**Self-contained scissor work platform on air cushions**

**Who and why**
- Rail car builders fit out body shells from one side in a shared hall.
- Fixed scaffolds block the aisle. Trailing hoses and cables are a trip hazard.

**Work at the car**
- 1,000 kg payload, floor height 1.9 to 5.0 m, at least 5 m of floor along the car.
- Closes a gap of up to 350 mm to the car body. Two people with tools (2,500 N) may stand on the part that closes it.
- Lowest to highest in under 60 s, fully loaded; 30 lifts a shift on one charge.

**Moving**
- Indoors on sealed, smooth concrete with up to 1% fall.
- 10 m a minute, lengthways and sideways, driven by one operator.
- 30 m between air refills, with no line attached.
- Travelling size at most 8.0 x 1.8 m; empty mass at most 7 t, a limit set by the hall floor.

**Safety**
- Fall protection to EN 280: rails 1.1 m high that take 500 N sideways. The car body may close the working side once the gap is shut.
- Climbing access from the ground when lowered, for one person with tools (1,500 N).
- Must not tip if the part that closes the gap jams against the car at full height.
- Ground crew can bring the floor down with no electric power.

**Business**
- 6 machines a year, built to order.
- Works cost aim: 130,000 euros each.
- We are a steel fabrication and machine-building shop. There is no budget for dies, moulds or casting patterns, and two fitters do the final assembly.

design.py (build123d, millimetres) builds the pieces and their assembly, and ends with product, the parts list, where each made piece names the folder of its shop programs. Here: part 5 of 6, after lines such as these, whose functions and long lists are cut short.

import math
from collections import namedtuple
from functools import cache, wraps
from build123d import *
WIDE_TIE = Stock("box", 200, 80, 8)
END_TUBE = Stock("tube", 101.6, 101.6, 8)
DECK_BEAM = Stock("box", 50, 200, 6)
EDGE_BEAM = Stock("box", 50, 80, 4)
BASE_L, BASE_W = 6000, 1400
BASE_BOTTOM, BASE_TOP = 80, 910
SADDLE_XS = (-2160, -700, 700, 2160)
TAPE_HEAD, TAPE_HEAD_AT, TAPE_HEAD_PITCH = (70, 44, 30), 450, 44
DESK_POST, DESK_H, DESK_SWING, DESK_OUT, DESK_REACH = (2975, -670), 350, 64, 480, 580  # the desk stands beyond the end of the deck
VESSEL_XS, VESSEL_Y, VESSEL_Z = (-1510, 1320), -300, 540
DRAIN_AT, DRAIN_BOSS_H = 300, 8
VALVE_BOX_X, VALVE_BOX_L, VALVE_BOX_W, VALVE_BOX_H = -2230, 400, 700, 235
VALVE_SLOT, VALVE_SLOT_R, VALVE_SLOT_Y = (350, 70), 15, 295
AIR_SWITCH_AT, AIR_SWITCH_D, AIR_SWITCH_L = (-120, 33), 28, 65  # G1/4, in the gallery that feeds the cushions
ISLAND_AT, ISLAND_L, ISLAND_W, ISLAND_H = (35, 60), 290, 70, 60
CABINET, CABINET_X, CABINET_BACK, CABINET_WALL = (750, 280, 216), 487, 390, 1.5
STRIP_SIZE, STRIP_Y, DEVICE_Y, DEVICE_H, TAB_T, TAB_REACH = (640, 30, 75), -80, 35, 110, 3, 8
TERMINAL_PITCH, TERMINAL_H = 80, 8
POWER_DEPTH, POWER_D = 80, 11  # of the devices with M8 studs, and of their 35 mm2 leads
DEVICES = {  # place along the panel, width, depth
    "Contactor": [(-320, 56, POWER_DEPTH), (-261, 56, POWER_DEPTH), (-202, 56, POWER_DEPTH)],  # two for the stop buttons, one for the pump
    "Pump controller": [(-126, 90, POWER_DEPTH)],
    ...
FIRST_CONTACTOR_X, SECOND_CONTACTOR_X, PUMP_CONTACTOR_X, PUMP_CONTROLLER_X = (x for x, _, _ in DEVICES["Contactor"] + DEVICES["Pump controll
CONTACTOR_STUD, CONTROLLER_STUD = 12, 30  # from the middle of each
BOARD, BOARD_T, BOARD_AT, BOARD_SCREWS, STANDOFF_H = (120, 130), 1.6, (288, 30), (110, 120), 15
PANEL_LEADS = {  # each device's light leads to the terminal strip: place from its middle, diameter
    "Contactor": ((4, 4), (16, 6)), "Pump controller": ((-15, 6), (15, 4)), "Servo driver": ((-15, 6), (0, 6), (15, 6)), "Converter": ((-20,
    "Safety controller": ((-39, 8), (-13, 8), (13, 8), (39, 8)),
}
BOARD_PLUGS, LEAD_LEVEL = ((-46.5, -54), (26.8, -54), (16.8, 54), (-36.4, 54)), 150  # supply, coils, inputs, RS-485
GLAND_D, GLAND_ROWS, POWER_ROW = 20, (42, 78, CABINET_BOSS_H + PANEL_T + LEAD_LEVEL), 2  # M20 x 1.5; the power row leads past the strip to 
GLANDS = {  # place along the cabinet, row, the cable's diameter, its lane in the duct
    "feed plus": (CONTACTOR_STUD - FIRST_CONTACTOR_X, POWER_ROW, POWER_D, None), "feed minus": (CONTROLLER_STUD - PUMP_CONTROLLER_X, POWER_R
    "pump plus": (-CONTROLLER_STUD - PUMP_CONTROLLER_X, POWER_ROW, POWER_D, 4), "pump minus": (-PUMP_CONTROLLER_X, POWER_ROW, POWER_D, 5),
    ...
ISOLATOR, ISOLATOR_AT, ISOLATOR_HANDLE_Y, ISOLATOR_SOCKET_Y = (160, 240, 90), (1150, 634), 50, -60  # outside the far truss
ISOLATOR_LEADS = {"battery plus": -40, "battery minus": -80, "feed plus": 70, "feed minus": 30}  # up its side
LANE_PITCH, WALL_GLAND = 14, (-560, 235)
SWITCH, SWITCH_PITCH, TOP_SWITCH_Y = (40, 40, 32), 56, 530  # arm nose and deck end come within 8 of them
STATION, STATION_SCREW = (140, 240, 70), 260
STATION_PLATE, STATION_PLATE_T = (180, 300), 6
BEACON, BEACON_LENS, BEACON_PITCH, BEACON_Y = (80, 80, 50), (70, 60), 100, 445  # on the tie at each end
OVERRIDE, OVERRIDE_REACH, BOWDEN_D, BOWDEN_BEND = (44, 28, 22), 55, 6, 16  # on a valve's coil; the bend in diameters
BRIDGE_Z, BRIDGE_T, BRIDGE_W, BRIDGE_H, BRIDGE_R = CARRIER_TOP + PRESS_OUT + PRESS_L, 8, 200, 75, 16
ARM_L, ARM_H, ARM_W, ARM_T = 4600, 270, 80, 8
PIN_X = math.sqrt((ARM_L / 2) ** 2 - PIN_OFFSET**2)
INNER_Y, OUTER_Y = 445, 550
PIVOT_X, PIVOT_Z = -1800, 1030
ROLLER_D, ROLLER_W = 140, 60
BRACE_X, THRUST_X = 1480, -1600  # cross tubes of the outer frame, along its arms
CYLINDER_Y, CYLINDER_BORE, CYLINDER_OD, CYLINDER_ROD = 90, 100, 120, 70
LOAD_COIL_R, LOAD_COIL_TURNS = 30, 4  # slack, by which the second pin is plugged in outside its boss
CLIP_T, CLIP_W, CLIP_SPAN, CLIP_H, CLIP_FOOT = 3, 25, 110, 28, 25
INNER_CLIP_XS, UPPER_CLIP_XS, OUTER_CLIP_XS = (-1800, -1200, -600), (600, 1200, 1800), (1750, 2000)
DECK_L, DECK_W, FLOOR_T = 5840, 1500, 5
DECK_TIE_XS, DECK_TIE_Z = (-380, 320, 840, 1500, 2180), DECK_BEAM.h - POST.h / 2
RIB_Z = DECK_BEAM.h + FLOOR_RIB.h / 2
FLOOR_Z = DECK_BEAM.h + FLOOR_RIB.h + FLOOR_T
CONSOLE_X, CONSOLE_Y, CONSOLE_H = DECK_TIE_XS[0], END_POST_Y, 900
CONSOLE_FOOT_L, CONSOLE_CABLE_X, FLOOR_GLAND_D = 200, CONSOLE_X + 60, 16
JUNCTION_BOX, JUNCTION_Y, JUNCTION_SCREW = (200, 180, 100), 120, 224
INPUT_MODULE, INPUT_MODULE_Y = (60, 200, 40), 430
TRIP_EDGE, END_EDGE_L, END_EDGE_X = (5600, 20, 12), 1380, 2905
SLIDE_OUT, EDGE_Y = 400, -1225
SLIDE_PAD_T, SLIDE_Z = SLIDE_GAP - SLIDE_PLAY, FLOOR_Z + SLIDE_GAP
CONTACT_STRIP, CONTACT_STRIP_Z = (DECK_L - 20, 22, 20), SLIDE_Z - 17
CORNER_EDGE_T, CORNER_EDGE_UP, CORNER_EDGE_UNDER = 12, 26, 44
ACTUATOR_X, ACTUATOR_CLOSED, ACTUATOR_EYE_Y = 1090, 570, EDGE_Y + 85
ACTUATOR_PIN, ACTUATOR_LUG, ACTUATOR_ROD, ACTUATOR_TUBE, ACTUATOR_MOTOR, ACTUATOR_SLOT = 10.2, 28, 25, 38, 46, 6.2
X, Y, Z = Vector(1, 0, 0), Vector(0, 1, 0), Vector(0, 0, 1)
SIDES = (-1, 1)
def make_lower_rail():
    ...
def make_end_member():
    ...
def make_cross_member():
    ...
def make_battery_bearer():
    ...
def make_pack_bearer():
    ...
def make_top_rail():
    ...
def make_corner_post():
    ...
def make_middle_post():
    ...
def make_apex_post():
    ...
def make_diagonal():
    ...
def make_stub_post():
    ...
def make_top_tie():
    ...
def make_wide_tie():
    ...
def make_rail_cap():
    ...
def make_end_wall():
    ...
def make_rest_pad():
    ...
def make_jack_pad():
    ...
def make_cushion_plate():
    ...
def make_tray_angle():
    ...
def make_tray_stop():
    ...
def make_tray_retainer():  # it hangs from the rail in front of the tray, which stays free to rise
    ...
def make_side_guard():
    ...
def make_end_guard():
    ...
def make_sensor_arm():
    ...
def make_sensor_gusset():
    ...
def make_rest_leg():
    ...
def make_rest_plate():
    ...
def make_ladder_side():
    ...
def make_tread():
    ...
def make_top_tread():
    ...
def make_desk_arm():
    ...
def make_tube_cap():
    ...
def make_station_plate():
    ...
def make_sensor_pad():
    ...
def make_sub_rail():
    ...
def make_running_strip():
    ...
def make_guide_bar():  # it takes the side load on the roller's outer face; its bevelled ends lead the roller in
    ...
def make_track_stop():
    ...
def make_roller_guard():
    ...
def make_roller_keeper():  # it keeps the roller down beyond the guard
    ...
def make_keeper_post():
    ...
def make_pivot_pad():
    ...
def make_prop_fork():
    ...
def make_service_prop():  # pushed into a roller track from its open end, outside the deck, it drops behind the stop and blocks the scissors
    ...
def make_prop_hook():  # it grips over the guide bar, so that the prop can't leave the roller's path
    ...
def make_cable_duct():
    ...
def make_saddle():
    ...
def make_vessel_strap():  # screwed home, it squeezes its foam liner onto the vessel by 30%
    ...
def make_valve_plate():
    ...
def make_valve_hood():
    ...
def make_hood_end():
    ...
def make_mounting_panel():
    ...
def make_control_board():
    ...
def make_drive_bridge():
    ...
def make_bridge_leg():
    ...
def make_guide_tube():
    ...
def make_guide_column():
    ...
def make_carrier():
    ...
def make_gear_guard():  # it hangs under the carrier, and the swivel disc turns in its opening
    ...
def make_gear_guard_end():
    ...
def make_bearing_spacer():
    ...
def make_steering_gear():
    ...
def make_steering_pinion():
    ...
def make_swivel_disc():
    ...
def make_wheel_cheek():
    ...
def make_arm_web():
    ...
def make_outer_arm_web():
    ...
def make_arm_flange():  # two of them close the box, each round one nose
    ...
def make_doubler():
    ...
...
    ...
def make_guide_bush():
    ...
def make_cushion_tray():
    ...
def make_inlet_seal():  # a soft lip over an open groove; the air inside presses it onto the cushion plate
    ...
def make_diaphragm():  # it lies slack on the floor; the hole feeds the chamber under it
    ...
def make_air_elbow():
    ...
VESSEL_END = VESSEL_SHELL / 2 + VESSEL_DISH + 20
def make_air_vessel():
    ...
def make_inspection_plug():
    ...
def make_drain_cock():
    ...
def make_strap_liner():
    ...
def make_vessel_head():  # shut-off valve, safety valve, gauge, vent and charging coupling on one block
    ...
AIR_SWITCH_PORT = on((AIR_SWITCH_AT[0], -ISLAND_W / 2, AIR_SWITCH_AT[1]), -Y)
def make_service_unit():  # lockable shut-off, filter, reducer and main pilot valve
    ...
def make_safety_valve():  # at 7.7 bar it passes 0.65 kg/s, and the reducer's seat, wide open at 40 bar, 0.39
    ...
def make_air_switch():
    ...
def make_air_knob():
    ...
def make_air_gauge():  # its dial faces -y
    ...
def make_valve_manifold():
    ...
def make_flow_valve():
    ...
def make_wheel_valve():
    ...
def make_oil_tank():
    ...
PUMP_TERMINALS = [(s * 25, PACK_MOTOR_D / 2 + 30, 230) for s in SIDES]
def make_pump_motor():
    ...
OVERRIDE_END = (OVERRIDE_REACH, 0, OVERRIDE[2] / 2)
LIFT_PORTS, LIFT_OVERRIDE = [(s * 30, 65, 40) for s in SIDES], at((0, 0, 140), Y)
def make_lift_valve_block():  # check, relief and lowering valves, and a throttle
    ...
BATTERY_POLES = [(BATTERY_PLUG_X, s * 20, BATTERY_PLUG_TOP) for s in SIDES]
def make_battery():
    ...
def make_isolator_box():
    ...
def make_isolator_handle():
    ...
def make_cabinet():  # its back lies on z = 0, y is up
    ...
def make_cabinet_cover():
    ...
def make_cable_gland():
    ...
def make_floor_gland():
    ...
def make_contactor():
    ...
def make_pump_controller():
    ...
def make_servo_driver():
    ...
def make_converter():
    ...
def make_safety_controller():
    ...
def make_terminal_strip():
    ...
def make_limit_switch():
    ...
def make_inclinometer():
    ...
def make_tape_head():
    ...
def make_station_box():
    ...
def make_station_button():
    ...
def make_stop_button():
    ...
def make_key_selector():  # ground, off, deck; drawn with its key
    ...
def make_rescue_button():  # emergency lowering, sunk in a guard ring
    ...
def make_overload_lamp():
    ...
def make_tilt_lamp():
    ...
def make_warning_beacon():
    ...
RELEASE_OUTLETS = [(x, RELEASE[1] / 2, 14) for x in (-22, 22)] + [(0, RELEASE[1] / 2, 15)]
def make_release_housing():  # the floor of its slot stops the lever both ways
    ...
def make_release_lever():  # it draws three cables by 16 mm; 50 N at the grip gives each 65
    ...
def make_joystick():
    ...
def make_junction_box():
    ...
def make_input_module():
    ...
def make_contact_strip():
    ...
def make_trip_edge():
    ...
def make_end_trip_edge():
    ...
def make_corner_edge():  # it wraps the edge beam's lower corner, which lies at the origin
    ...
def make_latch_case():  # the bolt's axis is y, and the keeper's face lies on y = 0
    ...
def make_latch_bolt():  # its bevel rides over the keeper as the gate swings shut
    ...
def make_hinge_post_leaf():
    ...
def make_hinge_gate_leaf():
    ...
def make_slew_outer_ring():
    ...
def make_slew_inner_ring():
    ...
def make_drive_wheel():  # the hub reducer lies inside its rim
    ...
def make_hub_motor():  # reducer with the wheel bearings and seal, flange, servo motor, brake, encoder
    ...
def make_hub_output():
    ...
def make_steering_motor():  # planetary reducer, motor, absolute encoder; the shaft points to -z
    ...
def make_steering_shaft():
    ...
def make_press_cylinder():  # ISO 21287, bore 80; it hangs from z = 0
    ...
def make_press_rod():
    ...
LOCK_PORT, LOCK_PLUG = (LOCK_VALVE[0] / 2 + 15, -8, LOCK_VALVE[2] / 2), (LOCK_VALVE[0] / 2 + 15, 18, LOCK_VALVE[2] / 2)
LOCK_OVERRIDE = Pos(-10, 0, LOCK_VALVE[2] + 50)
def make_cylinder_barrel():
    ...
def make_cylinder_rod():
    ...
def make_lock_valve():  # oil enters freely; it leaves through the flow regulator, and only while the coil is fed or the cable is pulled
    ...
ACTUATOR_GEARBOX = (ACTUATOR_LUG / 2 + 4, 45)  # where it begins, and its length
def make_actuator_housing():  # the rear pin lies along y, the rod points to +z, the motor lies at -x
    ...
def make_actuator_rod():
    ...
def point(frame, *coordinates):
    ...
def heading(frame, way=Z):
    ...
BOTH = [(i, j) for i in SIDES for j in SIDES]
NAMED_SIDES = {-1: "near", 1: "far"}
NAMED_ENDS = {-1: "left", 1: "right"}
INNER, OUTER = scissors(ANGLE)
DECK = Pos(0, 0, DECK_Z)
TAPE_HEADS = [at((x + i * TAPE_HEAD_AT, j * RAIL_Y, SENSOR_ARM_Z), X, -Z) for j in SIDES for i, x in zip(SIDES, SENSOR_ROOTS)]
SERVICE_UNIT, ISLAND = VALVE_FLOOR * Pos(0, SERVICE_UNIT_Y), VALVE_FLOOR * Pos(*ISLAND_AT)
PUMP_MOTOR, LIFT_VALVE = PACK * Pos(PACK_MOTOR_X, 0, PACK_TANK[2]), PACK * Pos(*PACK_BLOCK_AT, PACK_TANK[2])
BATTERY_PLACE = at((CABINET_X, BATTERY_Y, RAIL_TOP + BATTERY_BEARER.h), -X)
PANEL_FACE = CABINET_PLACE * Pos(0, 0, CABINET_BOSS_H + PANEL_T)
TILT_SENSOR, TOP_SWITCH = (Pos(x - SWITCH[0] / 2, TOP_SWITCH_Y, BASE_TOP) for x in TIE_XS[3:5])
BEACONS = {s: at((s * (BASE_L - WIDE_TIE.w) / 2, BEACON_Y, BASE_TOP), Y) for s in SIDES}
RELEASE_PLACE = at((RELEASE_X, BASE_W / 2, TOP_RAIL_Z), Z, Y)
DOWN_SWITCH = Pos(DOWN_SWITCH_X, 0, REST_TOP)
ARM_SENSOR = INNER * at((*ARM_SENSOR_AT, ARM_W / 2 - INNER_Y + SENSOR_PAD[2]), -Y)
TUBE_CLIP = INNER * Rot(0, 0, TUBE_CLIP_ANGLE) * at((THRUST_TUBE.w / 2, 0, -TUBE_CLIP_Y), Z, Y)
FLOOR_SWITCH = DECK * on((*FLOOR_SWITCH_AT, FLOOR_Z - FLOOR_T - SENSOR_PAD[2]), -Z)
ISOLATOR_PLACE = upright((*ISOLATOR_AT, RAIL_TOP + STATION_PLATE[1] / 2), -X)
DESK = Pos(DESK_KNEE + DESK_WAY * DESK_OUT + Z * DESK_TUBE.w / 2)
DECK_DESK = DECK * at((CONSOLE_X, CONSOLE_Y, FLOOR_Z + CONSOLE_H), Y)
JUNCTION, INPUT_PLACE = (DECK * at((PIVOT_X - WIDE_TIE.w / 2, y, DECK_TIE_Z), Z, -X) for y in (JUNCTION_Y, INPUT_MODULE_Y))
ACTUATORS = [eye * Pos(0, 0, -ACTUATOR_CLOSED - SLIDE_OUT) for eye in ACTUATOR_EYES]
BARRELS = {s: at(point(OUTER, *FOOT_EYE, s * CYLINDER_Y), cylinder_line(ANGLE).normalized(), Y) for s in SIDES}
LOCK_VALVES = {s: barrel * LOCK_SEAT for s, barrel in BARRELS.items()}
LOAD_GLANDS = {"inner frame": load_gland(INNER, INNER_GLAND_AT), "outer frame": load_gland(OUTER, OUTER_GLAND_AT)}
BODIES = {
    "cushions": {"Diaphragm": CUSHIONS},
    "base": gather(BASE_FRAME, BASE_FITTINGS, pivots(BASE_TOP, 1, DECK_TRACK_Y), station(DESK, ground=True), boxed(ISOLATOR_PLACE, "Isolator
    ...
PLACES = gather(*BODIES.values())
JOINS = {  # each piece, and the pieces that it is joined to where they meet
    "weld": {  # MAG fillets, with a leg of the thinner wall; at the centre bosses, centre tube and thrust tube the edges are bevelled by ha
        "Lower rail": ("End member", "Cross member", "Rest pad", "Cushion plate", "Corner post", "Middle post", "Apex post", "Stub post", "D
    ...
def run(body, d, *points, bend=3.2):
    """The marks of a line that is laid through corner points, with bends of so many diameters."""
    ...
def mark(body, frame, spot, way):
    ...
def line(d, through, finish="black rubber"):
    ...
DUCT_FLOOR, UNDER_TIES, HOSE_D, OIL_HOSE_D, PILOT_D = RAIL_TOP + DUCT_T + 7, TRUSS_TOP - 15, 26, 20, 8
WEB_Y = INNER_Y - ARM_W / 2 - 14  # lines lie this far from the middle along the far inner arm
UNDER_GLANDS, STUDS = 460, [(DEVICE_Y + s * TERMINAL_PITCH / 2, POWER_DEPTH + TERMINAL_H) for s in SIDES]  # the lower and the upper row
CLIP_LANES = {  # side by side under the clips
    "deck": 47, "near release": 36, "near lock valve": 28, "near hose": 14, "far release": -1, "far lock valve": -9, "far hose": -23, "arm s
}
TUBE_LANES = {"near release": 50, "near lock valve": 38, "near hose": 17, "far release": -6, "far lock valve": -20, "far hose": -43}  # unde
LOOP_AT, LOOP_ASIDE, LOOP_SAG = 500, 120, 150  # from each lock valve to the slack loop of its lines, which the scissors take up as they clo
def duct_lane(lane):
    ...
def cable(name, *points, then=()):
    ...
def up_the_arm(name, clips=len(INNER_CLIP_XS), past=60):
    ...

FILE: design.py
def out_of_the_duct(x):
    return [(x, None, DUCT_FLOOR), (x, None, 600), (x, WEB_Y, 760), (x, WEB_Y, BASE_TOP)]


def cylinder_lines(k):
    """The oil hose, the cable and the Bowden cable of one lock valve."""
    side, valve, port, y, x = NAMED_SIDES[SIDES[k]], LOCK_VALVES[SIDES[k]], point(LIFT_VALVE, *LIFT_PORTS[k]), WEB_Y - 50 + 25 * k, PIVOT_X + 200 + 40 * k

    def over_to(name, end, below):
        loop = mark(f"{side} barrel", valve, (LOOP_AT, end[1] - LOOP_ASIDE, LOOP_SAG + below), -X)
        return [*up_the_arm(name), mark("inner frame", TUBE_CLIP, (TUBE_LANES[name], CLIP_H / 2, 0), Z), loop, mark(f"{side} barrel", valve, end, -X)]

    beside_battery, jog_x = -25 + 25 * k, -225 + 25 * k
    outlet, release_x, inside_y, low = point(RELEASE_PLACE, *RELEASE_OUTLETS[k]), x - 30, 440 + 10 * k, UNDER_TIES - 25
    return [
        line(OIL_HOSE_D, run("base", OIL_HOSE_D, port, (port.X, port.Y + 110, port.Z), (port.X, port.Y + 110, UNDER_TIES), (port.X, beside_battery, UNDER_TIES),
                             (jog_x, beside_battery, UNDER_TIES), (jog_x, y, UNDER_TIES), (x, y, UNDER_TIES), (x, y, BASE_TOP)) + over_to(f"{side} hose", LOCK_PORT, 0)),
        cable(f"{side} lock valve", *out_of_the_duct(x - 20), then=over_to(f"{side} lock valve", LOCK_PLUG, 50)),
        line(BOWDEN_D, run("base", BOWDEN_D, outlet, outlet + (200 + 40 * k) * X, (-2400 + 40 * k, outlet.Y, low), (-2100, inside_y, low), (release_x, inside_y, low), (release_x, WEB_Y + 8, BASE_TOP), bend=BOWDEN_BEND)
             + over_to(f"{side} release", tuple(point(LOCK_OVERRIDE, *OVERRIDE_END)), 100)),
    ]


def lowering_bowden():
    outlet, end, y = point(RELEASE_PLACE, *RELEASE_OUTLETS[2]), point(LIFT_VALVE * LIFT_OVERRIDE, *OVERRIDE_END), duct_lane(0)
    return line(BOWDEN_D, run("base", BOWDEN_D, outlet, outlet + 60 * X, (-2580, outlet.Y + 15, outlet.Z), (-2540, outlet.Y + 15, 700), (-2540, y, 400), (-2400, y, DUCT_FLOOR),
                              (end.X, y, DUCT_FLOOR), (end.X, y, 720), (end.X, -60, 720), end + 95 * Y, end, bend=BOWDEN_BEND))


def coiled(body, pin, start, end):
    """The marks of a lead that winds round the axis of a load pin, a quarter turn apart."""
    centre, quarters = Vector(pin.position.X, start.Y, pin.position.Z), 4 * LOAD_COIL_TURNS
    rise, marks = (end - start) / quarters, [(start, Y)]
    for k in range(2, quarters - 1):
        out = (start - centre).normalized().rotate(Axis.Y, 90 * k) * LOAD_COIL_R
        marks.append((centre + k * rise + out, (rise + Y.cross(out) * math.pi / 2).normalized()))
    return [[body, list(spot), list(way)] for spot, way in (*marks, (end, Y))]

def load_pin_leads():
    """In each upper end tube from pin to pin and out of the gland; then the inner frame's down to the arm sensor, and the outer frame's to the input module."""
    d, web, lane = 6, 4 - INNER_Y + ARM_W / 2, CLIP_LANES["arm sensor"]
    leads, inside = [], {}
    for body, outlet in LOAD_GLANDS.items():
        near, far = sorted(BODIES[body]["Load pin"], key=lambda pin: pin.position.Y)
        sockets = [sorted((point(pin, *socket) for socket in LOAD_SOCKETS), key=lambda spot: spot.dot(heading(outlet))) for pin in (near, far)]
        leads.append(line(d, coiled(body, near, sockets[0][0], sockets[1][0])))
        inside[body] = [sockets[1][1], Vector(sockets[1][1].X, outlet.position.Y, sockets[1][1].Z)]
    down_the_arm = [(PIN_X, -105, INNER_GLAND_AT), (PIN_X - 150, -60, web), (UPPER_CLIP_XS[-1] + 60, 0, web), (UPPER_CLIP_XS[0] - 60, 0, web), (100, -95, web), (-100, -95, web),
                    (INNER_CLIP_XS[-1] + 60, lane, web), (INNER_CLIP_XS[-1] - 60, lane, web)]
    plug = [point(ARM_SENSOR, 0, SWITCH[1] / 2 + reach, SWITCH[2] / 2) for reach in (60, 0)]
    return [
        *leads, line(d, run("inner frame", d, *inside["inner frame"], *(point(INNER, *spot) for spot in down_the_arm), *plug)),
        line(d, run("outer frame", d, *inside["outer frame"], point(LOAD_GLANDS["outer frame"], 0, 0, 40)) + [
            mark("deck", DECK, (PIVOT_X - 240, OUTER_GLAND_AT, 0), Z), mark("deck", INPUT_PLACE, (0, OUTER_GLAND_AT - INPUT_MODULE_Y, INPUT_MODULE[2]), -Z)]),
    ]


def arm_sensor_cable():
    return cable("arm sensor", *out_of_the_duct(PIVOT_X + 270), then=[*up_the_arm("arm sensor", 2, 20), mark("inner frame", ARM_SENSOR, (0, -SWITCH[1] / 2, SWITCH[2] / 2), Y)])


def deck_cable():
    x, y, web = PIVOT_X + 160, WEB_Y + 30, OUTER_Y - ARM_W / 2 - 14
    return cable("deck", (x, None, DUCT_FLOOR), (x, None, 600), (x, WEB_Y - 10, 800), (x, WEB_Y - 10, BASE_TOP), then=[
        *up_the_arm("deck"), mark("inner frame", INNER, (-170, 80, 15 - WEB_Y), Y),
        mark("outer frame", OUTER, (500, 80, WEB_Y - 15), X), mark("outer frame", OUTER, (BRACE_X - 350, 70, WEB_Y - 15), X),
        mark("outer frame", OUTER, (BRACE_X, END_TUBE.w / 2 + 12, web - 30), X),
        *(mark("outer frame", OUTER, (ring, 0, web), X) for ring in (OUTER_CLIP_XS[0] - 30, OUTER_CLIP_XS[-1] + 30)),
        mark("deck", DECK, (PIVOT_X - 60, y - 80, -110), (-1, -0.6, 0.3)), mark("deck", JUNCTION, (-JUNCTION_BOX[1] / 2, 40, JUNCTION_BOX[2] / 2), X),
    ])


def deck_lines():
    left, level = PIVOT_X - WIDE_TIE.w / 2 - JUNCTION_BOX[2], 100
    near, far, motor_y = JUNCTION_Y - JUNCTION_BOX[0] / 2, JUNCTION_Y + JUNCTION_BOX[0] / 2, ACTUATORS[0].position.Y - ACTUATOR_GEARBOX[0]
    laid = lambda body, d, *points: run(body, d, *(point(DECK, *p) for p in points))
    lines = []
    for k, s in enumerate(SIDES):
        x, motor_x, y = left + 70 - 25 * k, s * (ACTUATOR_X - ACTUATOR_MOTOR), -20 - 20 * k
        lines.append(line(7, laid("deck", 7, (x, near, level), (x, y, level), (motor_x, y, level), (motor_x, y, RIB_Z), (motor_x, motor_y, RIB_Z))))
        x, y, edge_y, z = -TRIP_EDGE[0] / 2 - 35, JUNCTION_Y + 20 * s, s * (DECK_W - DECK_BEAM.w) / 2, -TRIP_EDGE[2] / 2
        lines.append(line(5, laid("deck", 5, (left, y, level), (x, y, level), (x, s * 640, level), (x, s * 640, z), (x, edge_y, z), (-TRIP_EDGE[0] / 2, edge_y, z))))
    beam_y, z, switch = (DECK_W - DECK_BEAM.w) / 2, -TRIP_EDGE[2] / 2, point(FLOOR_SWITCH, SWITCH[0] / 2, 0, SWITCH[2] / 2) - DECK.position
    lines.append(line(5, laid("deck", 5, (left, JUNCTION_Y, level), (x, JUNCTION_Y, level), (x, JUNCTION_Y, z), (TRIP_EDGE[1] / 2 - END_EDGE_X, JUNCTION_Y, z))))
    lines.append(line(5, laid("deck", 5, (TRIP_EDGE[0] / 2, beam_y, z), (END_EDGE_X, beam_y, z), (END_EDGE_X, END_EDGE_L / 2, z))))
    lines.append(line(5, laid("deck", 5, (left + 50, near, 2 * level), (left + 50, -60, 2 * level), (left + 50, -160, switch.Z), (left + 50, switch.Y, switch.Z), switch)))
    x, y, low = -CONTACT_STRIP[0] / 2, EDGE_Y - CORNER_EDGE_T / 2, SLIDE_Z - EDGE_BEAM.h + CORNER_EDGE_UP / 2
    lines.append(line(5, laid("sliding floor", 5, (x, y, CONTACT_STRIP_Z), (x - 20, y, CONTACT_STRIP_Z), (x - 20, y, low), (x, y, low))))
    x, console = CONSOLE_CABLE_X, point(DECK_DESK, STATION[0] / 2, 0, STATION_PLATE_T + STATION[2] / 2) - DECK.position
    under, beside = FLOOR_Z + CONSOLE_H - 30, console.Y + 50
    lines.append(line(8, laid("deck", 8, (left + 50, far, level), (left + 50, 300, level), (x, 300, level), (x, CONSOLE_Y, level - 20), (x, CONSOLE_Y, under),
                              (x, beside, under), (x, beside, console.Z), (x, console.Y, console.Z))))
    x = left + JUNCTION_BOX[2] - 25
    lines.append(line(12, laid("deck", 12, (x, far, DECK_TIE_Z), (x, INPUT_MODULE_Y - INPUT_MODULE[1] / 2, DECK_TIE_Z))))
    fixed, moving = -1620, -1320  # the contact strip's cable lies in a rolling loop between two ribs
    lines.append(line(6, laid("deck", 6, (left + 20, near, level), (left + 20, -60, level), (fixed, -60, level), (fixed, -560, level), (fixed, -560, RIB_Z), (fixed, -420, RIB_Z))
                      + laid("sliding floor", 6, (moving, -620, RIB_Z), (moving, EDGE_Y + EDGE_BEAM.w, RIB_Z))))
    return lines


def panel_leads():
    """From each device and from the control board, in a loop down to the terminal strip."""
    starts = [(6, BOARD_AT[0] + x, BOARD_AT[1] + y, STANDOFF_H + BOARD_T) for x, y in BOARD_PLUGS]
    for name, leads in PANEL_LEADS.items():
        for x, _, depth in DEVICES[name]:
            starts += [(d, x + aside, DEVICE_Y - TERMINAL_PITCH / 2, depth + TERMINAL_H) for aside, d in leads]
    loop = lambda x, y, z: [(x, y, z), (x, y, LEAD_LEVEL), (x, STRIP_Y, LEAD_LEVEL), (x, STRIP_Y, STRIP_SIZE[2])]
    return [line(d, run("base", d, *(point(PANEL_FACE, *spot) for spot in loop(*start)))) for d, *start in starts]


def power_leads():
    """From the battery to the isolator, on to the cabinet, and from stud to stud inside it."""
    inlets = {name: point(ISOLATOR_PLACE, ISOLATOR[0] / 2, up, STATION_PLATE_T + ISOLATOR[2] / 2) for name, up in ISOLATOR_LEADS.items()}
    leads = []
    for k, (name, pole) in enumerate(zip(("plus", "minus"), BATTERY_POLES[::-1])):
        pole, x, end = point(BATTERY_PLACE, *pole), 980 + 30 * k, inlets[f"battery {name}"]
        leads.append(line(POWER_D, run("base", POWER_D, pole, pole + 50 * Z, (x, pole.Y, pole.Z + 50), (x, pole.Y, end.Z), (x, end.Y, end.Z), end)))
        gland_x, y, end = CABINET_X + GLANDS[f"feed {name}"][0], CABINET_BACK + GLAND_ROWS[POWER_ROW], inlets[f"feed {name}"]
        leads.append(cable(f"feed {name}", (gland_x, y, end.Z), (x, y, end.Z), (x, end.Y, end.Z), end))
    for a, b in (((FIRST_CONTACTOR_X - CONTACTOR_STUD, *STUDS[1]), (SECOND_CONTACTOR_X + CONTACTOR_STUD, *STUDS[1])),
                 ((SECOND_CONTACTOR_X - CONTACTOR_STUD, *STUDS[0]), (PUMP_CONTACTOR_X + CONTACTOR_STUD, *STUDS[1])),
                 ((PUMP_CONTACTOR_X - CONTACTOR_STUD, *STUDS[0]), (PUMP_CONTROLLER_X, *STUDS[1]))):
        leads.append(line(POWER_D, run("base", POWER_D, *(point(PANEL_FACE, *spot) for spot in (a, (*a[:2], LEAD_LEVEL), (*b[:2], LEAD_LEVEL), b)))))
    return leads


def base_cables():
    terminals, tilt = [point(PUMP_MOTOR, *terminal) for terminal in PUMP_TERMINALS], point(TILT_SENSOR, -SWITCH[0] / 2, 0, SWITCH[2] / 2)
    top, down = point(TOP_SWITCH, SWITCH[0] / 2, 0, SWITCH[2] / 2), point(DOWN_SWITCH, SWITCH[0] / 2, 0, SWITCH[2] / 2)
    lowering, desk = point(LIFT_VALVE, 22, 0, 110), point(DESK, -45, -STATION[1] / 2, STATION[2] / 2)
    island, main = point(ISLAND, -88, ISLAND_W / 2, ISLAND_H / 2), point(SERVICE_UNIT, 125, 20, 165)
    left, right, *far_heads = (point(head, -s * TAPE_HEAD[0] / 2, 0, TAPE_HEAD[2] / 2) for s, head in zip(2 * SIDES, TAPE_HEADS))
    air_switch, air_x = point(ISLAND * AIR_SWITCH_PORT, 0, 0, AIR_SWITCH_L), VALVE_BOX_X - 112
    beacons = {s: point(beacon, -20, s * BEACON[1] / 2, BEACON[2] / 2) for s, beacon in BEACONS.items()}
    rise = lambda x, z: [(x, None, DUCT_FLOOR), (x, None, z)]
    outside, slot_y, wall_y, wall_z = BASE_L / 2 + 20, VALVE_SLOT_Y + 20, *WALL_GLAND
    below = lambda name: (CABINET_X + GLANDS[name][0], CABINET_BACK + GLAND_ROWS[GLANDS[name][1]], UNDER_GLANDS)
    return [
        *(cable(f"pump {name}", *rise(terminal.X, terminal.Z), terminal) for name, terminal in zip(("plus", "minus"), terminals)),
        cable("top switch", below("top switch"), (top.X + 60, top.Y, UNDER_GLANDS), (top.X + 60, top.Y, top.Z), top),
        cable("tilt sensor", below("tilt sensor"), (tilt.X - 60, tilt.Y, UNDER_GLANDS), (tilt.X - 60, tilt.Y, tilt.Z), tilt),
        cable("lowering valve", *rise(2875, 680), (2875, lowering.Y, 680), (2875, lowering.Y, lowering.Z), lowering),
        cable("desk", *rise(2895, 760), (2895, -600, 760), (outside, -600, 760), (outside, DESK_POST[1], BASE_TOP), (outside, DESK_POST[1], desk.Z), desk - 70 * Y, desk),
        cable("down switch", *rise(2912, 730), (2912, 215, 730), (outside, 215, 730), (outside, 215, down.Z - 60), (outside, 0, down.Z - 60), (outside, 0, down.Z), down),
        cable("right tape", (2980, None, DUCT_FLOOR), (2980, wall_y, DUCT_FLOOR), (outside + 40, wall_y, DUCT_FLOOR), (outside + 140, right.Y, right.Z), right),
        cable("left tape", *rise(-2890, wall_z + 20), (-2890, wall_y, wall_z), (-outside - 60, wall_y, wall_z), (-outside - 160, left.Y, left.Z), left),
        *(line(6, run("base", 6, near + 9 * Z, (s * outside, near.Y, near.Z + 9), (s * outside, far.Y, far.Z + 9), far + 9 * Z)) for s, near, far in zip(SIDES, (left, right), far_heads)),
        *(cable(f"{NAMED_ENDS[s]} beacon", *rise(end.X - s * 90, 700), (end.X - s * 90, end.Y, 800), (end.X - s * 90, end.Y, end.Z), end) for s, end in beacons.items()),
        cable("air switch", *rise(air_x - 20, 740), (air_x, slot_y, 740), (air_x, slot_y, 1120), (air_x, -10, 1120), (air_switch.X, air_switch.Y - 40, 1060), air_switch - 40 * Y, air_switch),
        cable("valve island", *rise(island.X, 740), (island.X, slot_y, 740), (island.X, slot_y, island.Z), island),
        cable("main valve", *rise(-2228, 740), (-2228, slot_y, 740), (-2228, slot_y, 1120), (-2228, -130, 1120), (main.X, -130, main.Z), main),
    ]


if __name__ == "__main__":
    assembly = Compound(children=[
        *[place * make_diaphragm() for place in PLACES["Diaphragm"]],  # Diaphragm
        *[place * make_lower_rail() for place in PLACES["Lower rail"]],  # Lower rail
        *[place * make_end_member() for place in PLACES["End member"]],  # End member
        *[place * make_cross_member() for place in PLACES["Cross member"]],  # Cross member
        *[place * make_pack_bearer() for place in PLACES["Pack bearer"]],  # Pack bearer
        *[place * make_battery_bearer() for place in PLACES["Battery bearer"]],  # Battery bearer
        *[place * make_rest_pad() for place in PLACES["Rest pad"]],  # Rest pad
        *[place * make_jack_pad() for place in PLACES["Jack pad"]],  # Jack pad
        *[place * make_cushion_plate() for place in PLACES["Cushion plate"]],  # Cushion plate
        *[place * make_tray_angle() for place in PLACES["Tray angle"]],  # Tray angle
        *[place * make_tray_stop() for place in PLACES["Tray stop"]],  # Tray stop
        *[place * make_saddle() for place in PLACES["Saddle"]],  # Saddle
        *[place * make_cable_duct() for place in PLACES["Cable duct"]],  # Cable duct
        *[place * make_bridge_leg() for place in PLACES["Bridge leg"]],  # Bridge leg
        *[place * make_drive_bridge() for place in PLACES["Drive bridge"]],  # Drive bridge
        *[place * make_guide_tube() for place in PLACES["Guide tube"]],  # Guide tube
        *[place * make_corner_post() for place in PLACES["Corner post"]],  # Corner post
        *[place * make_middle_post() for place in PLACES["Middle post"]],  # Middle post
        *[place * make_apex_post() for place in PLACES["Apex post"]],  # Apex post
        *[place * make_stub_post() for place in PLACES["Stub post"]],  # Stub post
        *[place * make_diagonal() for place in PLACES["Diagonal"]],  # Diagonal
        *[place * make_top_rail() for place in PLACES["Top rail"]],  # Top rail
        *[place * make_top_tie() for place in PLACES["Top tie"]],  # Top tie
        *[place * make_wide_tie() for place in PLACES["Wide tie"]],  # Wide tie
        *[place * make_rail_cap() for place in PLACES["Rail cap"]],  # Rail cap
        *[place * make_end_wall() for place in PLACES["End wall"]],  # End wall
        *[place * make_sensor_arm() for place in PLACES["Sensor arm"]],  # Sensor arm
        *[place * make_sensor_gusset() for place in PLACES["Sensor gusset"]],  # Sensor gusset
        *[place * make_ladder_side() for place in PLACES["Ladder side"]],  # Ladder side
        *[place * make_tread() for place in PLACES["Tread"]],  # Tread
        *[place * make_top_tread() for place in PLACES["Top tread"]],  # Top tread
        *[place * make_rest_leg() for place in PLACES["Rest leg"]],  # Rest leg
        *[place * make_rest_plate() for place in PLACES["Rest plate"]],  # Rest plate
        *[place * make_desk_arm() for place in PLACES["Desk arm"]],  # Desk arm
        *[place * make_tube_cap() for place in PLACES["Tube cap"]],  # Tube cap
        *[place * make_valve_plate() for place in PLACES["Valve plate"]],  # Valve plate
        *[place * make_prop_fork() for place in PLACES["Prop fork"]],  # Prop fork
        *[place * make_sub_rail() for place in PLACES["Sub rail"]],  # Sub rail
        *[place * make_running_strip() for place in PLACES["Running strip"]],  # Running strip
        *[place * make_guide_bar() for place in PLACES["Guide bar"]],  # Guide bar
        *[place * make_track_stop() for place in PLACES["Track stop"]],  # Track stop
        *[place * make_roller_guard() for place in PLACES["Roller guard"]],  # Roller guard
        *[place * make_keeper_post() for place in PLACES["Keeper post"]],  # Keeper post
        *[place * make_roller_keeper() for place in PLACES["Roller keeper"]],  # Roller keeper
        *[place * make_cushion_tray() for place in PLACES["Cushion tray"]],  # Cushion tray
        *[place * make_inlet_seal() for place in PLACES["Inlet seal"]],  # Inlet seal
        *[place * make_air_elbow() for place in PLACES["Air elbow"]],  # Air elbow
        *[place * make_tray_retainer() for place in PLACES["Tray retainer"]],  # Tray retainer
        *[place * make_screw("Retainer screw") for place in PLACES["Retainer screw"]],  # Retainer screw
        *[place * make_side_guard() for place in PLACES["Side guard"]],  # Side guard
        *[place * make_end_guard() for place in PLACES["End guard"]],  # End guard
        *[place * make_screw("Guard screw") for place in PLACES["Guard screw"]],  # Guard screw
        *[place * make_air_vessel() for place in PLACES["Air vessel"]],  # Air vessel
        *[place * make_vessel_head() for place in PLACES["Vessel head"]],  # Vessel head
        *[place * make_inspection_plug() for place in PLACES["Inspection plug"]],  # Inspection plug
        *[place * make_drain_cock() for place in PLACES["Drain cock"]],  # Drain cock
        *[place * make_vessel_strap() for place in PLACES["Vessel strap"]],  # Vessel strap
        *[place * make_strap_liner() for place in PLACES["Strap liner"]],  # Strap liner
        *[place * make_screw("Strap screw") for place in PLACES["Strap screw"]],  # Strap screw
        *[place * make_slot_trim() for place in PLACES["Slot trim"]],  # Slot trim
        *[place * make_service_unit() for place in PLACES["Service unit"]],  # Service unit
        *[place * make_air_knob() for place in PLACES["Air knob"]],  # Air knob
        *[place * make_air_gauge() for place in PLACES["Air gauge"]],  # Air gauge
        *[place * make_safety_valve() for place in PLACES["Safety valve"]],  # Safety valve
        *[place * make_air_switch() for place in PLACES["Air switch"]],  # Air switch
        *[place * make_valve_manifold() for place in PLACES["Valve manifold"]],  # Valve manifold
        *[place * make_flow_valve() for place in PLACES["Flow valve"]],  # Flow valve
        *[place * make_wheel_valve() for place in PLACES["Wheel valve"]],  # Wheel valve
        *[place * make_screw("Valve screw") for place in PLACES["Valve screw"]],  # Valve screw
        *[place * make_valve_hood() for place in PLACES["Valve hood"]],  # Valve hood
        *[place * make_hood_end() for place in PLACES["Hood end"]],  # Hood end
        *[place * make_screw("Hood screw") for place in PLACES["Hood screw"]],  # Hood screw
        *[place * make_oil_tank() for place in PLACES["Oil tank"]],  # Oil tank
        *[place * make_pump_motor() for place in PLACES["Pump motor"]],  # Pump motor
        *[place * make_lift_valve_block() for place in PLACES["Lift valve block"]],  # Lift valve block
        *[place * make_screw("Pack screw") for place in PLACES["Pack screw"]],  # Pack screw
        *[place * make_screw("Pump screw") for place in PLACES["Pump screw"]],  # Pump screw
        *[place * make_screw("Block screw") for place in PLACES["Block screw"]],  # Block screw
        *[place * make_battery() for place in PLACES["Battery"]],  # Battery
        *[place * make_isolator_box() for place in PLACES["Isolator box"]],  # Isolator box
        *[place * make_isolator_handle() for place in PLACES["Isolator handle"]],  # Isolator handle
        *[place * make_screw("Battery screw") for place in PLACES["Battery screw"]],  # Battery screw
        *[place * make_cabinet() for place in PLACES["Cabinet"]],  # Cabinet
        *[place * make_screw("Cabinet screw") for place in PLACES["Cabinet screw"]],  # Cabinet screw
        *[place * make_cabinet_cover() for place in PLACES["Cabinet cover"]],  # Cabinet cover
        *[place * make_screw("Cover screw") for place in PLACES["Cover screw"]],  # Cover screw
        *[place * make_cable_gland() for place in PLACES["Cable gland"]],  # Cable gland
        *[place * make_mounting_panel() for place in PLACES["Mounting panel"]],  # Mounting panel
        *[place * make_screw("Panel screw") for place in PLACES["Panel screw"]],  # Panel screw
        *[place * make_contactor() for place in PLACES["Contactor"]],  # Contactor
        *[place * make_pump_controller() for place in PLACES["Pump controller"]],  # Pump controller
        *[place * make_servo_driver() for place in PLACES["Servo driver"]],  # Servo driver
        *[place * make_converter() for place in PLACES["Converter"]],  # Converter
        *[place * make_safety_controller() for place in PLACES["Safety controller"]],  # Safety controller
        *[place * make_terminal_strip() for place in PLACES["Terminal strip"]],  # Terminal strip
        *[place * make_screw("Device screw") for place in PLACES["Device screw"]],  # Device screw
        *[place * make_standoff() for place in PLACES["Standoff"]],  # Standoff
        *[place * make_control_board() for place in PLACES["Control board"]],  # Control board
        *[place * make_screw("Board screw") for place in PLACES["Board screw"]],  # Board screw
        *[place * make_tape_head() for place in PLACES["Tape head"]],  # Tape head
        *[place * make_screw("Tape head screw") for place in PLACES["Tape head screw"]],  # Tape head screw
        *[place * make_limit_switch() for place in PLACES["Limit switch"]],  # Limit switch
        *[place * make_warning_beacon() for place in PLACES["Warning beacon"]],  # Warning beacon
        *[place * make_screw("Beacon screw") for place in PLACES["Beacon screw"]],  # Beacon screw
        *[place * make_release_housing() for place in PLACES["Release housing"]],  # Release housing
        *[place * make_release_lever() for place in PLACES["Release lever"]],  # Release lever
        *[place * make_screw("Release screw") for place in PLACES["Release screw"]],  # Release screw
        *[place * make_inclinometer() for place in PLACES["Inclinometer"]],  # Inclinometer
        *[place * make_sensor_pad() for place in PLACES["Sensor pad"]],  # Sensor pad
        *[place * make_screw("Switch screw") for place in PLACES["Switch screw"]],  # Switch screw
        *[place * make_rest_nut() for place in PLACES["Rest nut"]],  # Rest nut
        *[place * make_screw("Rest bolt") for place in PLACES["Rest bolt"]],  # Rest bolt
        *[place * make_service_prop() for place in PLACES["Service prop"]],  # Service prop
        *[place * make_prop_hook() for place in PLACES["Prop hook"]],  # Prop hook
        *[place * make_guide_bush() for place in PLACES["Guide bush"]],  # Guide bush
        *[place * make_press_cylinder() for place in PLACES["Press cylinder"]],  # Press cylinder
        *[place * make_screw("Press screw") for place in PLACES["Press screw"]],  # Press screw
        *[place * make_pivot_pad() for place in PLACES["Pivot pad"]],  # Pivot pad
        *[place * make_pivot_block() for place in PLACES["Pivot block"]],  # Pivot block
        *[place * make_screw("Pivot bolt") for place in PLACES["Pivot bolt"]],  # Pivot bolt
        *[place * make_axle_bush() for place in PLACES["Axle bush"]],  # Axle bush
        *[place * make_station_plate() for place in PLACES["Station plate"]],  # Station plate
        *[place * make_station_box() for place in PLACES["Station box"]],  # Station box
        *[place * make_station_button() for place in PLACES["Station button"]],  # Station button
        *[place * make_stop_button() for place in PLACES["Stop button"]],  # Stop button
        *[place * make_joystick() for place in PLACES["Joystick"]],  # Joystick
        *[place * make_overload_lamp() for place in PLACES["Overload lamp"]],  # Overload lamp
        *[place * make_tilt_lamp() for place in PLACES["Tilt lamp"]],  # Tilt lamp
        *[place * make_key_selector() for place in PLACES["Key selector"]],  # Key selector
        *[place * make_rescue_button() for place in PLACES["Rescue button"]],  # Rescue button
        *[place * make_screw("Station screw") for place in PLACES["Station screw"]],  # Station screw
        *[place * make_carrier() for place in PLACES["Carrier"]],  # Carrier
        *[place * make_bearing_spacer() for place in PLACES["Bearing spacer"]],  # Bearing spacer
        *[place * make_slew_inner_ring() for place in PLACES["Slew inner ring"]],  # Slew inner ring
        *[place * make_screw("Inner ring screw") for place in PLACES["Inner ring screw"]],  # Inner ring screw
        *[place * make_guide_column() for place in PLACES["Guide column"]],  # Guide column
        *[place * make_screw("Column screw") for place in PLACES["Column screw"]],  # Column screw
        *[place * make_press_rod() for place in PLACES["Press rod"]],  # Press rod
        *[place * make_screw("Rod screw") for place in PLACES["Rod screw"]],  # Rod screw
        *[place * make_steering_motor() for place in PLACES["Steering motor"]],  # Steering motor
        *[place * make_screw("Steering motor screw") for place in PLACES["Steering motor screw"]],  # Steering motor screw
        *[place * make_carrier_grommet() for place in PLACES["Carrier grommet"]],  # Carrier grommet
        *[place * make_gear_guard() for place in PLACES["Gear guard"]],  # Gear guard
        *[place * make_gear_guard_end() for place in PLACES["Gear guard end"]],  # Gear guard end
        *[place * make_screw("Gear guard screw") for place in PLACES["Gear guard screw"]],  # Gear guard screw
        *[place * make_steering_shaft() for place in PLACES["Steering shaft"]],  # Steering shaft
        *[place * make_steering_pinion() for place in PLACES["Steering pinion"]],  # Steering pinion
        *[place * make_screw("Pinion screw") for place in PLACES["Pinion screw"]],  # Pinion screw
        *[place * make_swivel_disc() for place in PLACES["Swivel disc"]],  # Swivel disc
        *[place * make_wheel_cheek() for place in PLACES["Wheel cheek"]],  # Wheel cheek
        *[place * make_steering_gear() for place in PLACES["Steering gear"]],  # Steering gear
        *[place * make_slew_outer_ring() for place in PLACES["Slew outer ring"]],  # Slew outer ring
        *[place * make_screw("Outer ring screw") for place in PLACES["Outer ring screw"]],  # Outer ring screw
        *[place * make_striker_sleeve() for place in PLACES["Striker sleeve"]],  # Striker sleeve
        *[place * make_screw("Striker screw") for place in PLACES["Striker screw"]],  # Striker screw
        *[place * make_screw("Steering stop screw") for place in PLACES["Steering stop screw"]],  # Steering stop screw
        *[place * make_hub_motor() for place in PLACES["Hub motor"]],  # Hub motor
        *[place * make_screw("Hub screw") for place in PLACES["Hub screw"]],  # Hub screw
        *[place * make_hub_output() for place in PLACES["Hub output"]],  # Hub output
        *[place * make_drive_wheel() for place in PLACES["Drive wheel"]],  # Drive wheel
        *[place * make_screw("Wheel screw") for place in PLACES["Wheel screw"]],  # Wheel screw
        *[place * make_arm_web() for place in PLACES["Arm web"]],  # Arm web
        *[place * make_outer_arm_web() for place in PLACES["Outer arm web"]],  # Outer arm web
        *[place * make_arm_flange() for place in PLACES["Arm flange"]],  # Arm flange
        *[place * make_doubler() for place in PLACES["Doubler"]],  # Doubler
        *[place * make_end_boss() for place in PLACES["End boss"]],  # End boss
        *[place * make_inner_end_tube() for place in PLACES["Inner end tube"]],  # Inner end tube
        *[place * make_lift_lever() for place in PLACES["Lift lever"]],  # Lift lever
        *[place * make_screw("Eye lock screw") for place in PLACES["Eye lock screw"]],  # Eye lock screw
        *[place * make_cylinder_pin() for place in PLACES["Cylinder pin"]],  # Cylinder pin
        *[place * make_pin_circlip() for place in PLACES["Pin circlip"]],  # Pin circlip
        *[place * make_pin_shim() for place in PLACES["Pin shim"]],  # Pin shim
        *[place * make_axle() for place in PLACES["Axle"]],  # Axle
        *[place * make_load_pin() for place in PLACES["Load pin"]],  # Load pin
        *[place * make_screw("Axle lock screw") for place in PLACES["Axle lock screw"]],  # Axle lock screw
        *[place * make_axle_washer() for place in PLACES["Axle washer"]],  # Axle washer
        *[place * make_axle_circlip() for place in PLACES["Axle circlip"]],  # Axle circlip
        *[place * make_grease_nipple() for place in PLACES["Grease nipple"]],  # Grease nipple
        *[place * make_centre_boss() for place in PLACES["Centre boss"]],  # Centre boss
        *[place * make_centre_tube() for place in PLACES["Centre tube"]],  # Centre tube
        *[place * make_hose_clip() for place in PLACES["Hose clip"]],  # Hose clip
        *[place * make_centre_pin() for place in PLACES["Centre pin"]],  # Centre pin
        *[place * make_screw("Centre lock screw") for place in PLACES["Centre lock screw"]],  # Centre lock screw
        *[place * make_centre_washer() for place in PLACES["Centre washer"]],  # Centre washer
        *[place * make_centre_circlip() for place in PLACES["Centre circlip"]],  # Centre circlip
        *[place * make_outer_end_tube() for place in PLACES["Outer end tube"]],  # Outer end tube
        *[place * make_cylinder_lug() for place in PLACES["Cylinder lug"]],  # Cylinder lug
        *[place * make_pivot_boss() for place in PLACES["Pivot boss"]],  # Pivot boss
        *[place * make_centre_bush() for place in PLACES["Centre bush"]],  # Centre bush
        *[place * make_brace_tube() for place in PLACES["Brace tube"]],  # Brace tube
        *[place * make_thrust_tube() for place in PLACES["Thrust tube"]],  # Thrust tube
        *[place * make_thrust_cap() for place in PLACES["Thrust cap"]],  # Thrust cap
        *[place * make_roller() for place in PLACES["Roller"]],  # Roller
        *[place * make_cylinder_barrel() for place in PLACES["Cylinder barrel"]],  # Cylinder barrel
        *[place * make_lock_valve() for place in PLACES["Lock valve"]],  # Lock valve

        *[place * make_screw("Lock valve screw") for place in PLACES["Lock valve screw"]],  # Lock valve screw
        *[place * make_cylinder_rod() for place in PLACES["Cylinder rod"]],  # Cylinder rod
        *[place * make_deck_beam() for place in PLACES["Deck beam"]],  # Deck beam
        *[place * make_deck_end() for place in PLACES["Deck end"]],  # Deck end
        *[place * make_beam_cap() for place in PLACES["Beam cap"]],  # Beam cap
        *[place * make_deck_tie() for place in PLACES["Deck tie"]],  # Deck tie
        *[place * make_pivot_beam() for place in PLACES["Pivot beam"]],  # Pivot beam
        *[place * make_floor_rib() for place in PLACES["Floor rib"]],  # Floor rib
        *[place * make_floor_plate() for place in PLACES["Floor plate"]],  # Floor plate
        *[place * make_deck_skirt() for place in PLACES["Deck skirt"]],  # Deck skirt
        *[place * make_rear_tab() for place in PLACES["Rear tab"]],  # Rear tab
        *[place * make_end_post() for place in PLACES["End post"]],  # End post
        *[place * make_console_foot() for place in PLACES["Console foot"]],  # Console foot
        *[place * make_console_post() for place in PLACES["Console post"]],  # Console post
        *[place * make_floor_gland() for place in PLACES["Floor gland"]],  # Floor gland
        *[place * make_long_handrail() for place in PLACES["Long handrail"]],  # Long handrail
        *[place * make_end_handrail() for place in PLACES["End handrail"]],  # End handrail
        *[place * make_short_handrail() for place in PLACES["Short handrail"]],  # Short handrail
        *[place * make_gate_handrail() for place in PLACES["Gate handrail"]],  # Gate handrail
        *[place * make_handrail_cap() for place in PLACES["Handrail cap"]],  # Handrail cap
        *[place * make_long_knee_rail() for place in PLACES["Long knee rail"]],  # Long knee rail
        *[place * make_end_knee_rail() for place in PLACES["End knee rail"]],  # End knee rail
        *[place * make_short_knee_rail() for place in PLACES["Short knee rail"]],  # Short knee rail
        *[place * make_long_toe_board() for place in PLACES["Long toe board"]],  # Long toe board
        *[place * make_end_toe_board() for place in PLACES["End toe board"]],  # End toe board
        *[place * make_short_toe_board() for place in PLACES["Short toe board"]],  # Short toe board
        *[place * make_corner_toe_board() for place in PLACES["Corner toe board"]],  # Corner toe board
        *[place * make_grab_hoop() for place in PLACES["Grab hoop"]],  # Grab hoop
        *[place * make_name_plate() for place in PLACES["Name plate"]],  # Name plate
        *[place * make_trip_edge() for place in PLACES["Trip edge"]],  # Trip edge
        *[place * make_end_trip_edge() for place in PLACES["End trip edge"]],  # End trip edge
        *[place * make_hand_post() for place in PLACES["Hand post"]],  # Hand post
        *[place * make_hinge_post_leaf() for place in PLACES["Hinge post leaf"]],  # Hinge post leaf
        *[place * make_latch_keeper() for place in PLACES["Latch keeper"]],  # Latch keeper
        *[place * make_actuator_housing() for place in PLACES["Actuator housing"]],  # Actuator housing
        *[place * make_junction_box() for place in PLACES["Junction box"]],  # Junction box
        *[place * make_input_module() for place in PLACES["Input module"]],  # Input module
        *[place * make_screw("Junction screw") for place in PLACES["Junction screw"]],  # Junction screw
        *[place * make_deck_track() for place in PLACES["Deck track"]],  # Deck track
        *[place * make_screw("Rear eye bolt") for place in PLACES["Rear eye bolt"]],  # Rear eye bolt
        *[place * make_eye_washer() for place in PLACES["Eye washer"]],  # Eye washer
        *[place * make_actuator_nut() for place in PLACES["Actuator nut"]],  # Actuator nut
        *[place * make_edge_beam() for place in PLACES["Edge beam"]],  # Edge beam
        *[place * make_slide_bar() for place in PLACES["Slide bar"]],  # Slide bar
        *[place * make_middle_bar() for place in PLACES["Middle bar"]],  # Middle bar
        *[place * make_slide_pad() for place in PLACES["Slide pad"]],  # Slide pad
        *[place * make_floor_flag() for place in PLACES["Floor flag"]],  # Floor flag
        *[place * make_front_tab() for place in PLACES["Front tab"]],  # Front tab
        *[place * make_slide_plate() for place in PLACES["Slide plate"]],  # Slide plate
        *[place * make_ramp_strip() for place in PLACES["Ramp strip"]],  # Ramp strip
        *[place * make_edge_board() for place in PLACES["Edge board"]],  # Edge board
        *[place * make_slide_handrail() for place in PLACES["Slide handrail"]],  # Slide handrail
        *[place * make_slide_knee_rail() for place in PLACES["Slide knee rail"]],  # Slide knee rail
        *[place * make_slide_toe_board() for place in PLACES["Slide toe board"]],  # Slide toe board
        *[place * make_contact_strip() for place in PLACES["Contact strip"]],  # Contact strip
        *[place * make_corner_edge() for place in PLACES["Corner edge"]],  # Corner edge
        *[place * make_actuator_rod() for place in PLACES["Actuator rod"]],  # Actuator rod
        *[place * make_screw("Front eye bolt") for place in PLACES["Front eye bolt"]],  # Front eye bolt
        *[place * make_gate_stile() for place in PLACES["Gate stile"]],  # Gate stile
        *[place * make_hinge_gate_leaf() for place in PLACES["Hinge gate leaf"]],  # Hinge gate leaf
        *[place * make_gate_rail() for place in PLACES["Gate rail"]],  # Gate rail
        *[place * make_kick_plate() for place in PLACES["Kick plate"]],  # Kick plate
        *[place * make_latch_case() for place in PLACES["Latch case"]],  # Latch case
        *[place * make_latch_bolt() for place in PLACES["Latch bolt"]],  # Latch bolt
    ])

    SOLIDS = {}
    for child in assembly.children:
        SOLIDS.setdefault(child.label, []).append(child)
    Copy = namedtuple("Copy", "name piece body place solid")
    COPIES = []
    for name, solids in SOLIDS.items():
        owners = [body for body, members in BODIES.items() for _ in members.get(name, ())]
        COPIES += [Copy(f"{name}-{k + 1}", name, *facts) for k, facts in enumerate(zip(owners, PLACES[name], solids))]

    def pick(*pieces, body="", where=lambda spot: True):
        return [c for c in COPIES if c.piece in pieces and body in c.body and where(c.place.position)]

    def names(*pieces, **which):
        return [c.name for name in pieces for c in pick(name, **which)]

    def joins():
        box = cache(lambda name: next(c for c in COPIES if c.name == name).solid.bounding_box())

        def meet(a, b):
            p, q = box(a.name), box(b.name)
            laps = sorted(min(high) - max(low) for low, high in zip(zip(p.min, q.min), zip(p.max, q.max)))
            return laps[0] > -0.1 and laps[1] > 1

        return [[a.name, b.name, kind] for kind, table in JOINS.items() for name, partners in table.items() for a in pick(name) for b in pick(*partners) if a.body == b.body and meet(a, b)]

    def put(pieces, way, travel, **which):
        """One step for each kind of piece. The way it comes from is a direction, or a function of its place."""
        steps = {}
        for name in pieces.split(", "):
            for c in pick(name, **which):
                steps.setdefault((name, tuple(round(v, 4) for v in (way(c.place) if callable(way) else way))), []).append(c.name)
        return [{"put": copies, "from": list(way), "travel": travel} for (_, way), copies in steps.items()]

    def put_unit(pieces, way, travel, **which):
        return [{"put": names(*pieces.split(", "), **which), "from": list(way), "travel": travel}]

    def aside(name, steps, way=None, travel=None, path=None):
        moves = {"path": [list(move) for move in path]} if path else {"from": list(way), "travel": travel} if way else {}
        return [{"group": name, "steps": steps}, {"put": [f"@{name}"], **moves}]

    own = heading
    ends = lambda place: X * math.copysign(1, place.position.X)
    sides = lambda place: Y * math.copysign(1, place.position.Y)
    at_end = lambda end: lambda spot: spot.X * end > 0
    at_side = lambda side: lambda spot: spot.Y * side > 0

    def cushion_steps(end, side):
        here = {"where": lambda spot: spot.X * end > 0 < spot.Y * side}
        return aside(f"{NAMED_SIDES[side]} {NAMED_ENDS[end]} cushion", put_unit("Cushion tray, Diaphragm", Z, 50, **here) + put("Inlet seal", Z, 20, **here), side * Y, 720)

    def base_steps():
        base = {"body": "base"}
        return [
            *put("Lower rail, End member, Cross member, Pack bearer, Battery bearer", Z, 200), *put("Rest pad, Jack pad, Cushion plate, Tray angle, Tray stop", -Z, 100),
            *put("Air elbow", Z, 200), *(step for end in SIDES for step in put("Cable duct", Z, 60, where=at_end(end))),
            *put("Saddle, Bridge leg, Drive bridge, Guide tube, Corner post, Middle post, Apex post, Stub post, Diagonal, Top rail, Top tie, Wide tie", Z, 900),
            *put("Rail cap, End wall, Sensor arm, Sensor gusset", ends, 100), *put("Ladder side", Z, 1500), *put("Tread, Top tread", -X, 500),
            *put("Sub rail, Running strip, Guide bar, Track stop, Roller guard, Keeper post, Roller keeper, Prop fork, Pivot pad, Valve plate, Rest leg, Rest plate, Desk arm", Z, 800, **base),
            *put("Tube cap", own, 20), *put("Station plate", own, 100, **base),
            *(step for i, j in BOTH for step in cushion_steps(i, j)),
            *put("Tray retainer, Retainer screw", own, 60), *put("Side guard", sides, 100), *put("End guard", ends, 100), *put("Guard screw", own, 120),
        ]

    def drive_steps(end):
        name, here = NAMED_ENDS[end], {"where": at_end(end)}
        head = [
            *put("Swivel disc", Z, 50, **here), *put("Wheel cheek", -Z, 50, **here), *put("Steering gear", Z, 50, **here), *put_unit("Slew outer ring, Slew inner ring", Z, 50, **here),
            *put("Outer ring screw, Striker sleeve, Striker screw, Bearing spacer", Z, 80, **here),
            *aside(f"{name} carrier", [
                *put("Carrier, Carrier grommet, Guide column", Z, 50, **here), *put("Column screw, Steering stop screw", own, 60, **here)], Z, 100),
            *put("Inner ring screw", own, 60, **here),
            *aside(f"{name} steering motor", [*put_unit("Steering motor, Steering shaft", Z, 100, **here), *put("Steering pinion", -Z, 80, **here), *put("Pinion screw", own, 30, **here)], Z, 100),
            *put("Steering motor screw", own, 200, **here),
        ]
        return [
            *put("Guide bush", lambda place: Z if place.position.Z > BRIDGE_Z else -Z, 60, **here),
            *put_unit("Press cylinder, Press rod", -Z, 300, **here), *put("Press screw", own, 100, **here),
            *aside(f"{name} drive", head, -Z, 700), *put("Rod screw", own, 120, **here),  # the column screws are tightened now, from below, with the columns in their bushes
            *aside(f"{name} gear guard", put("Gear guard", -Z, 60, **here) + put("Gear guard end", own, 30, **here), -Z, 330), *put("Gear guard screw", own, 80, **here),
            *put_unit("Hub motor, Hub output", Y, 130, **here), *put("Hub screw", own, 180, **here), *put("Drive wheel", -Y, 120, **here), *put("Wheel screw", own, 50, **here),
        ]

    def supply_steps():
        cabinet = [
            *put("Cabinet", Y, 50), *put("Mounting panel, Panel screw", Y, 250),
            *put(", ".join([*DEVICES, "Terminal strip", "Device screw", "Standoff", "Control board", "Board screw"]), Y, 250),
        ]
        between_vessels, out = -200, [[0, -VESSEL_Y, 0], [0, 0, 900]]
        return [
            *({"put": [c.name], "path": [[0, 0, DRAIN_BOSS_H + 2], [BASE_L / 2 + VESSEL_END + 100 - c.place.position.X, 0, 0]]} for c in pick("Air vessel")),
            *(step for x in sorted(SADDLE_XS, key=abs, reverse=True) for step in aside(
                f"strap at {x}", put("Vessel strap, Strap liner", -Z, 700, where=lambda spot: spot.X == x), path=[(0, 0, 3), (between_vessels - x, 0, 0), *out])),
            *put("Strap screw", own, 40), *put("Vessel head, Inspection plug, Drain cock", own, 60),
            *aside("power pack", put("Oil tank, Pump motor, Lift valve block, Pump screw, Block screw", Z, 360), X, 750), *put("Pack screw", own, 60),
            *aside("cabinet", cabinet, Y, 400), *put("Cabinet screw", own, 60), *put("Cabinet cover, Cover screw", Y, 150),
            *put("Cable gland", own, 40, body="base"), *put("Tape head", -Z, 60), *put("Tape head screw, Limit switch, Inclinometer, Switch screw, Rest nut, Rest bolt", Z, 80, body="base"),
            *put_unit("Isolator box, Isolator handle", Y, 100), *put_unit("Release housing, Release lever", Y, 100), *put("Release screw, Warning beacon, Beacon screw", own, 120),
        ]

    def frame_steps(frame, web, tubes, lugs, bosses):
        body, lateral = {"body": frame}, heading(INNER if frame == "inner frame" else OUTER, Y)
        steps = [*put(tubes[0], Z, 200), *put(lugs, sides, 500, where=lambda spot: abs(spot.Y) < CYLINDER_Y), *put(lugs, sides, 500, where=lambda spot: abs(spot.Y) > CYLINDER_Y)]
        for side in SIDES:
            arm = {**body, "where": at_side(side)}
            webs, flanges = (sorted(pick(name, **arm), key=lambda c: abs(c.place.position.Y)) for name in (web, "Arm flange"))
            box = [{"put": [c.name], "from": [0, side, 0], "travel": 120} for c in (webs[0], *flanges, webs[1])]
            steps += aside(f"{NAMED_SIDES[side]} arm of the {frame}", box + put(f"End boss, {bosses}, Doubler", side * Y, 200, **arm), side * Y, 200)
        return steps + put(", ".join(tubes[1:]), lateral, 300) + put("Hose clip", lambda place: heading(place, Y), 60, **body) + put("Sensor pad", -Y, 60, **body) + put("Thrust cap", own, 20, **body)

    def scissor_steps():
        bushed_steps = lambda c: aside(f"bushed {c.name}", [{"put": [c.name]}, *put("Axle bush", own, 60, where=lambda spot: (spot - c.solid.center()).length < ROLLER_W)], sides(c.place), 120)
        return [
            *aside("outer frame", frame_steps("outer frame", "Outer arm web", ("Thrust tube", "Brace tube", "Outer end tube"), "Cylinder lug", "Pivot boss") + put("Centre bush", own, 90)),
            *aside("inner frame", frame_steps("inner frame", "Arm web", ("Centre tube", "Inner end tube"), "Lift lever", "Centre boss"), heading(INNER, X), ARM_L),
            *put("Centre pin, Centre lock screw, Centre washer, Centre circlip, Axle, Load pin, Axle lock screw", own, 320), *put("Cable gland", own, 40, body="frame"),
            *(step for c in pick("Roller", "Pivot block") for step in bushed_steps(c)),
            *put("Axle washer, Axle circlip, Grease nipple", own, 40, where=lambda spot: abs(spot.Y) > INNER_Y),
            *(step for s in SIDES for step in put_unit("Cylinder barrel, Cylinder rod", heading(BARRELS[s], Y), 600, where=at_side(s))),
            *put("Cylinder pin, Eye lock screw", own, 130), *({"put": [c.name], "from": list(own(c.place)), "travel": 15} for c in pick("Pin shim")),
            *put("Pin circlip", lambda place: -heading(place), 15), *put("Grease nipple", own, 40, where=lambda spot: abs(spot.Y) < INNER_Y),
            *put("Lock valve, Lock valve screw", own, 80), *put("Inclinometer, Switch screw", own, 60, body="inner frame"),
        ]

    def station_steps(body):
        way = heading(DESK if body == "base" else DECK_DESK)
        return put_unit("Station box, Station button, Stop button, Joystick, Overload lamp, Tilt lamp, Key selector, Rescue button", way, 100, body=body) + put("Station screw", own, 100, body=body)
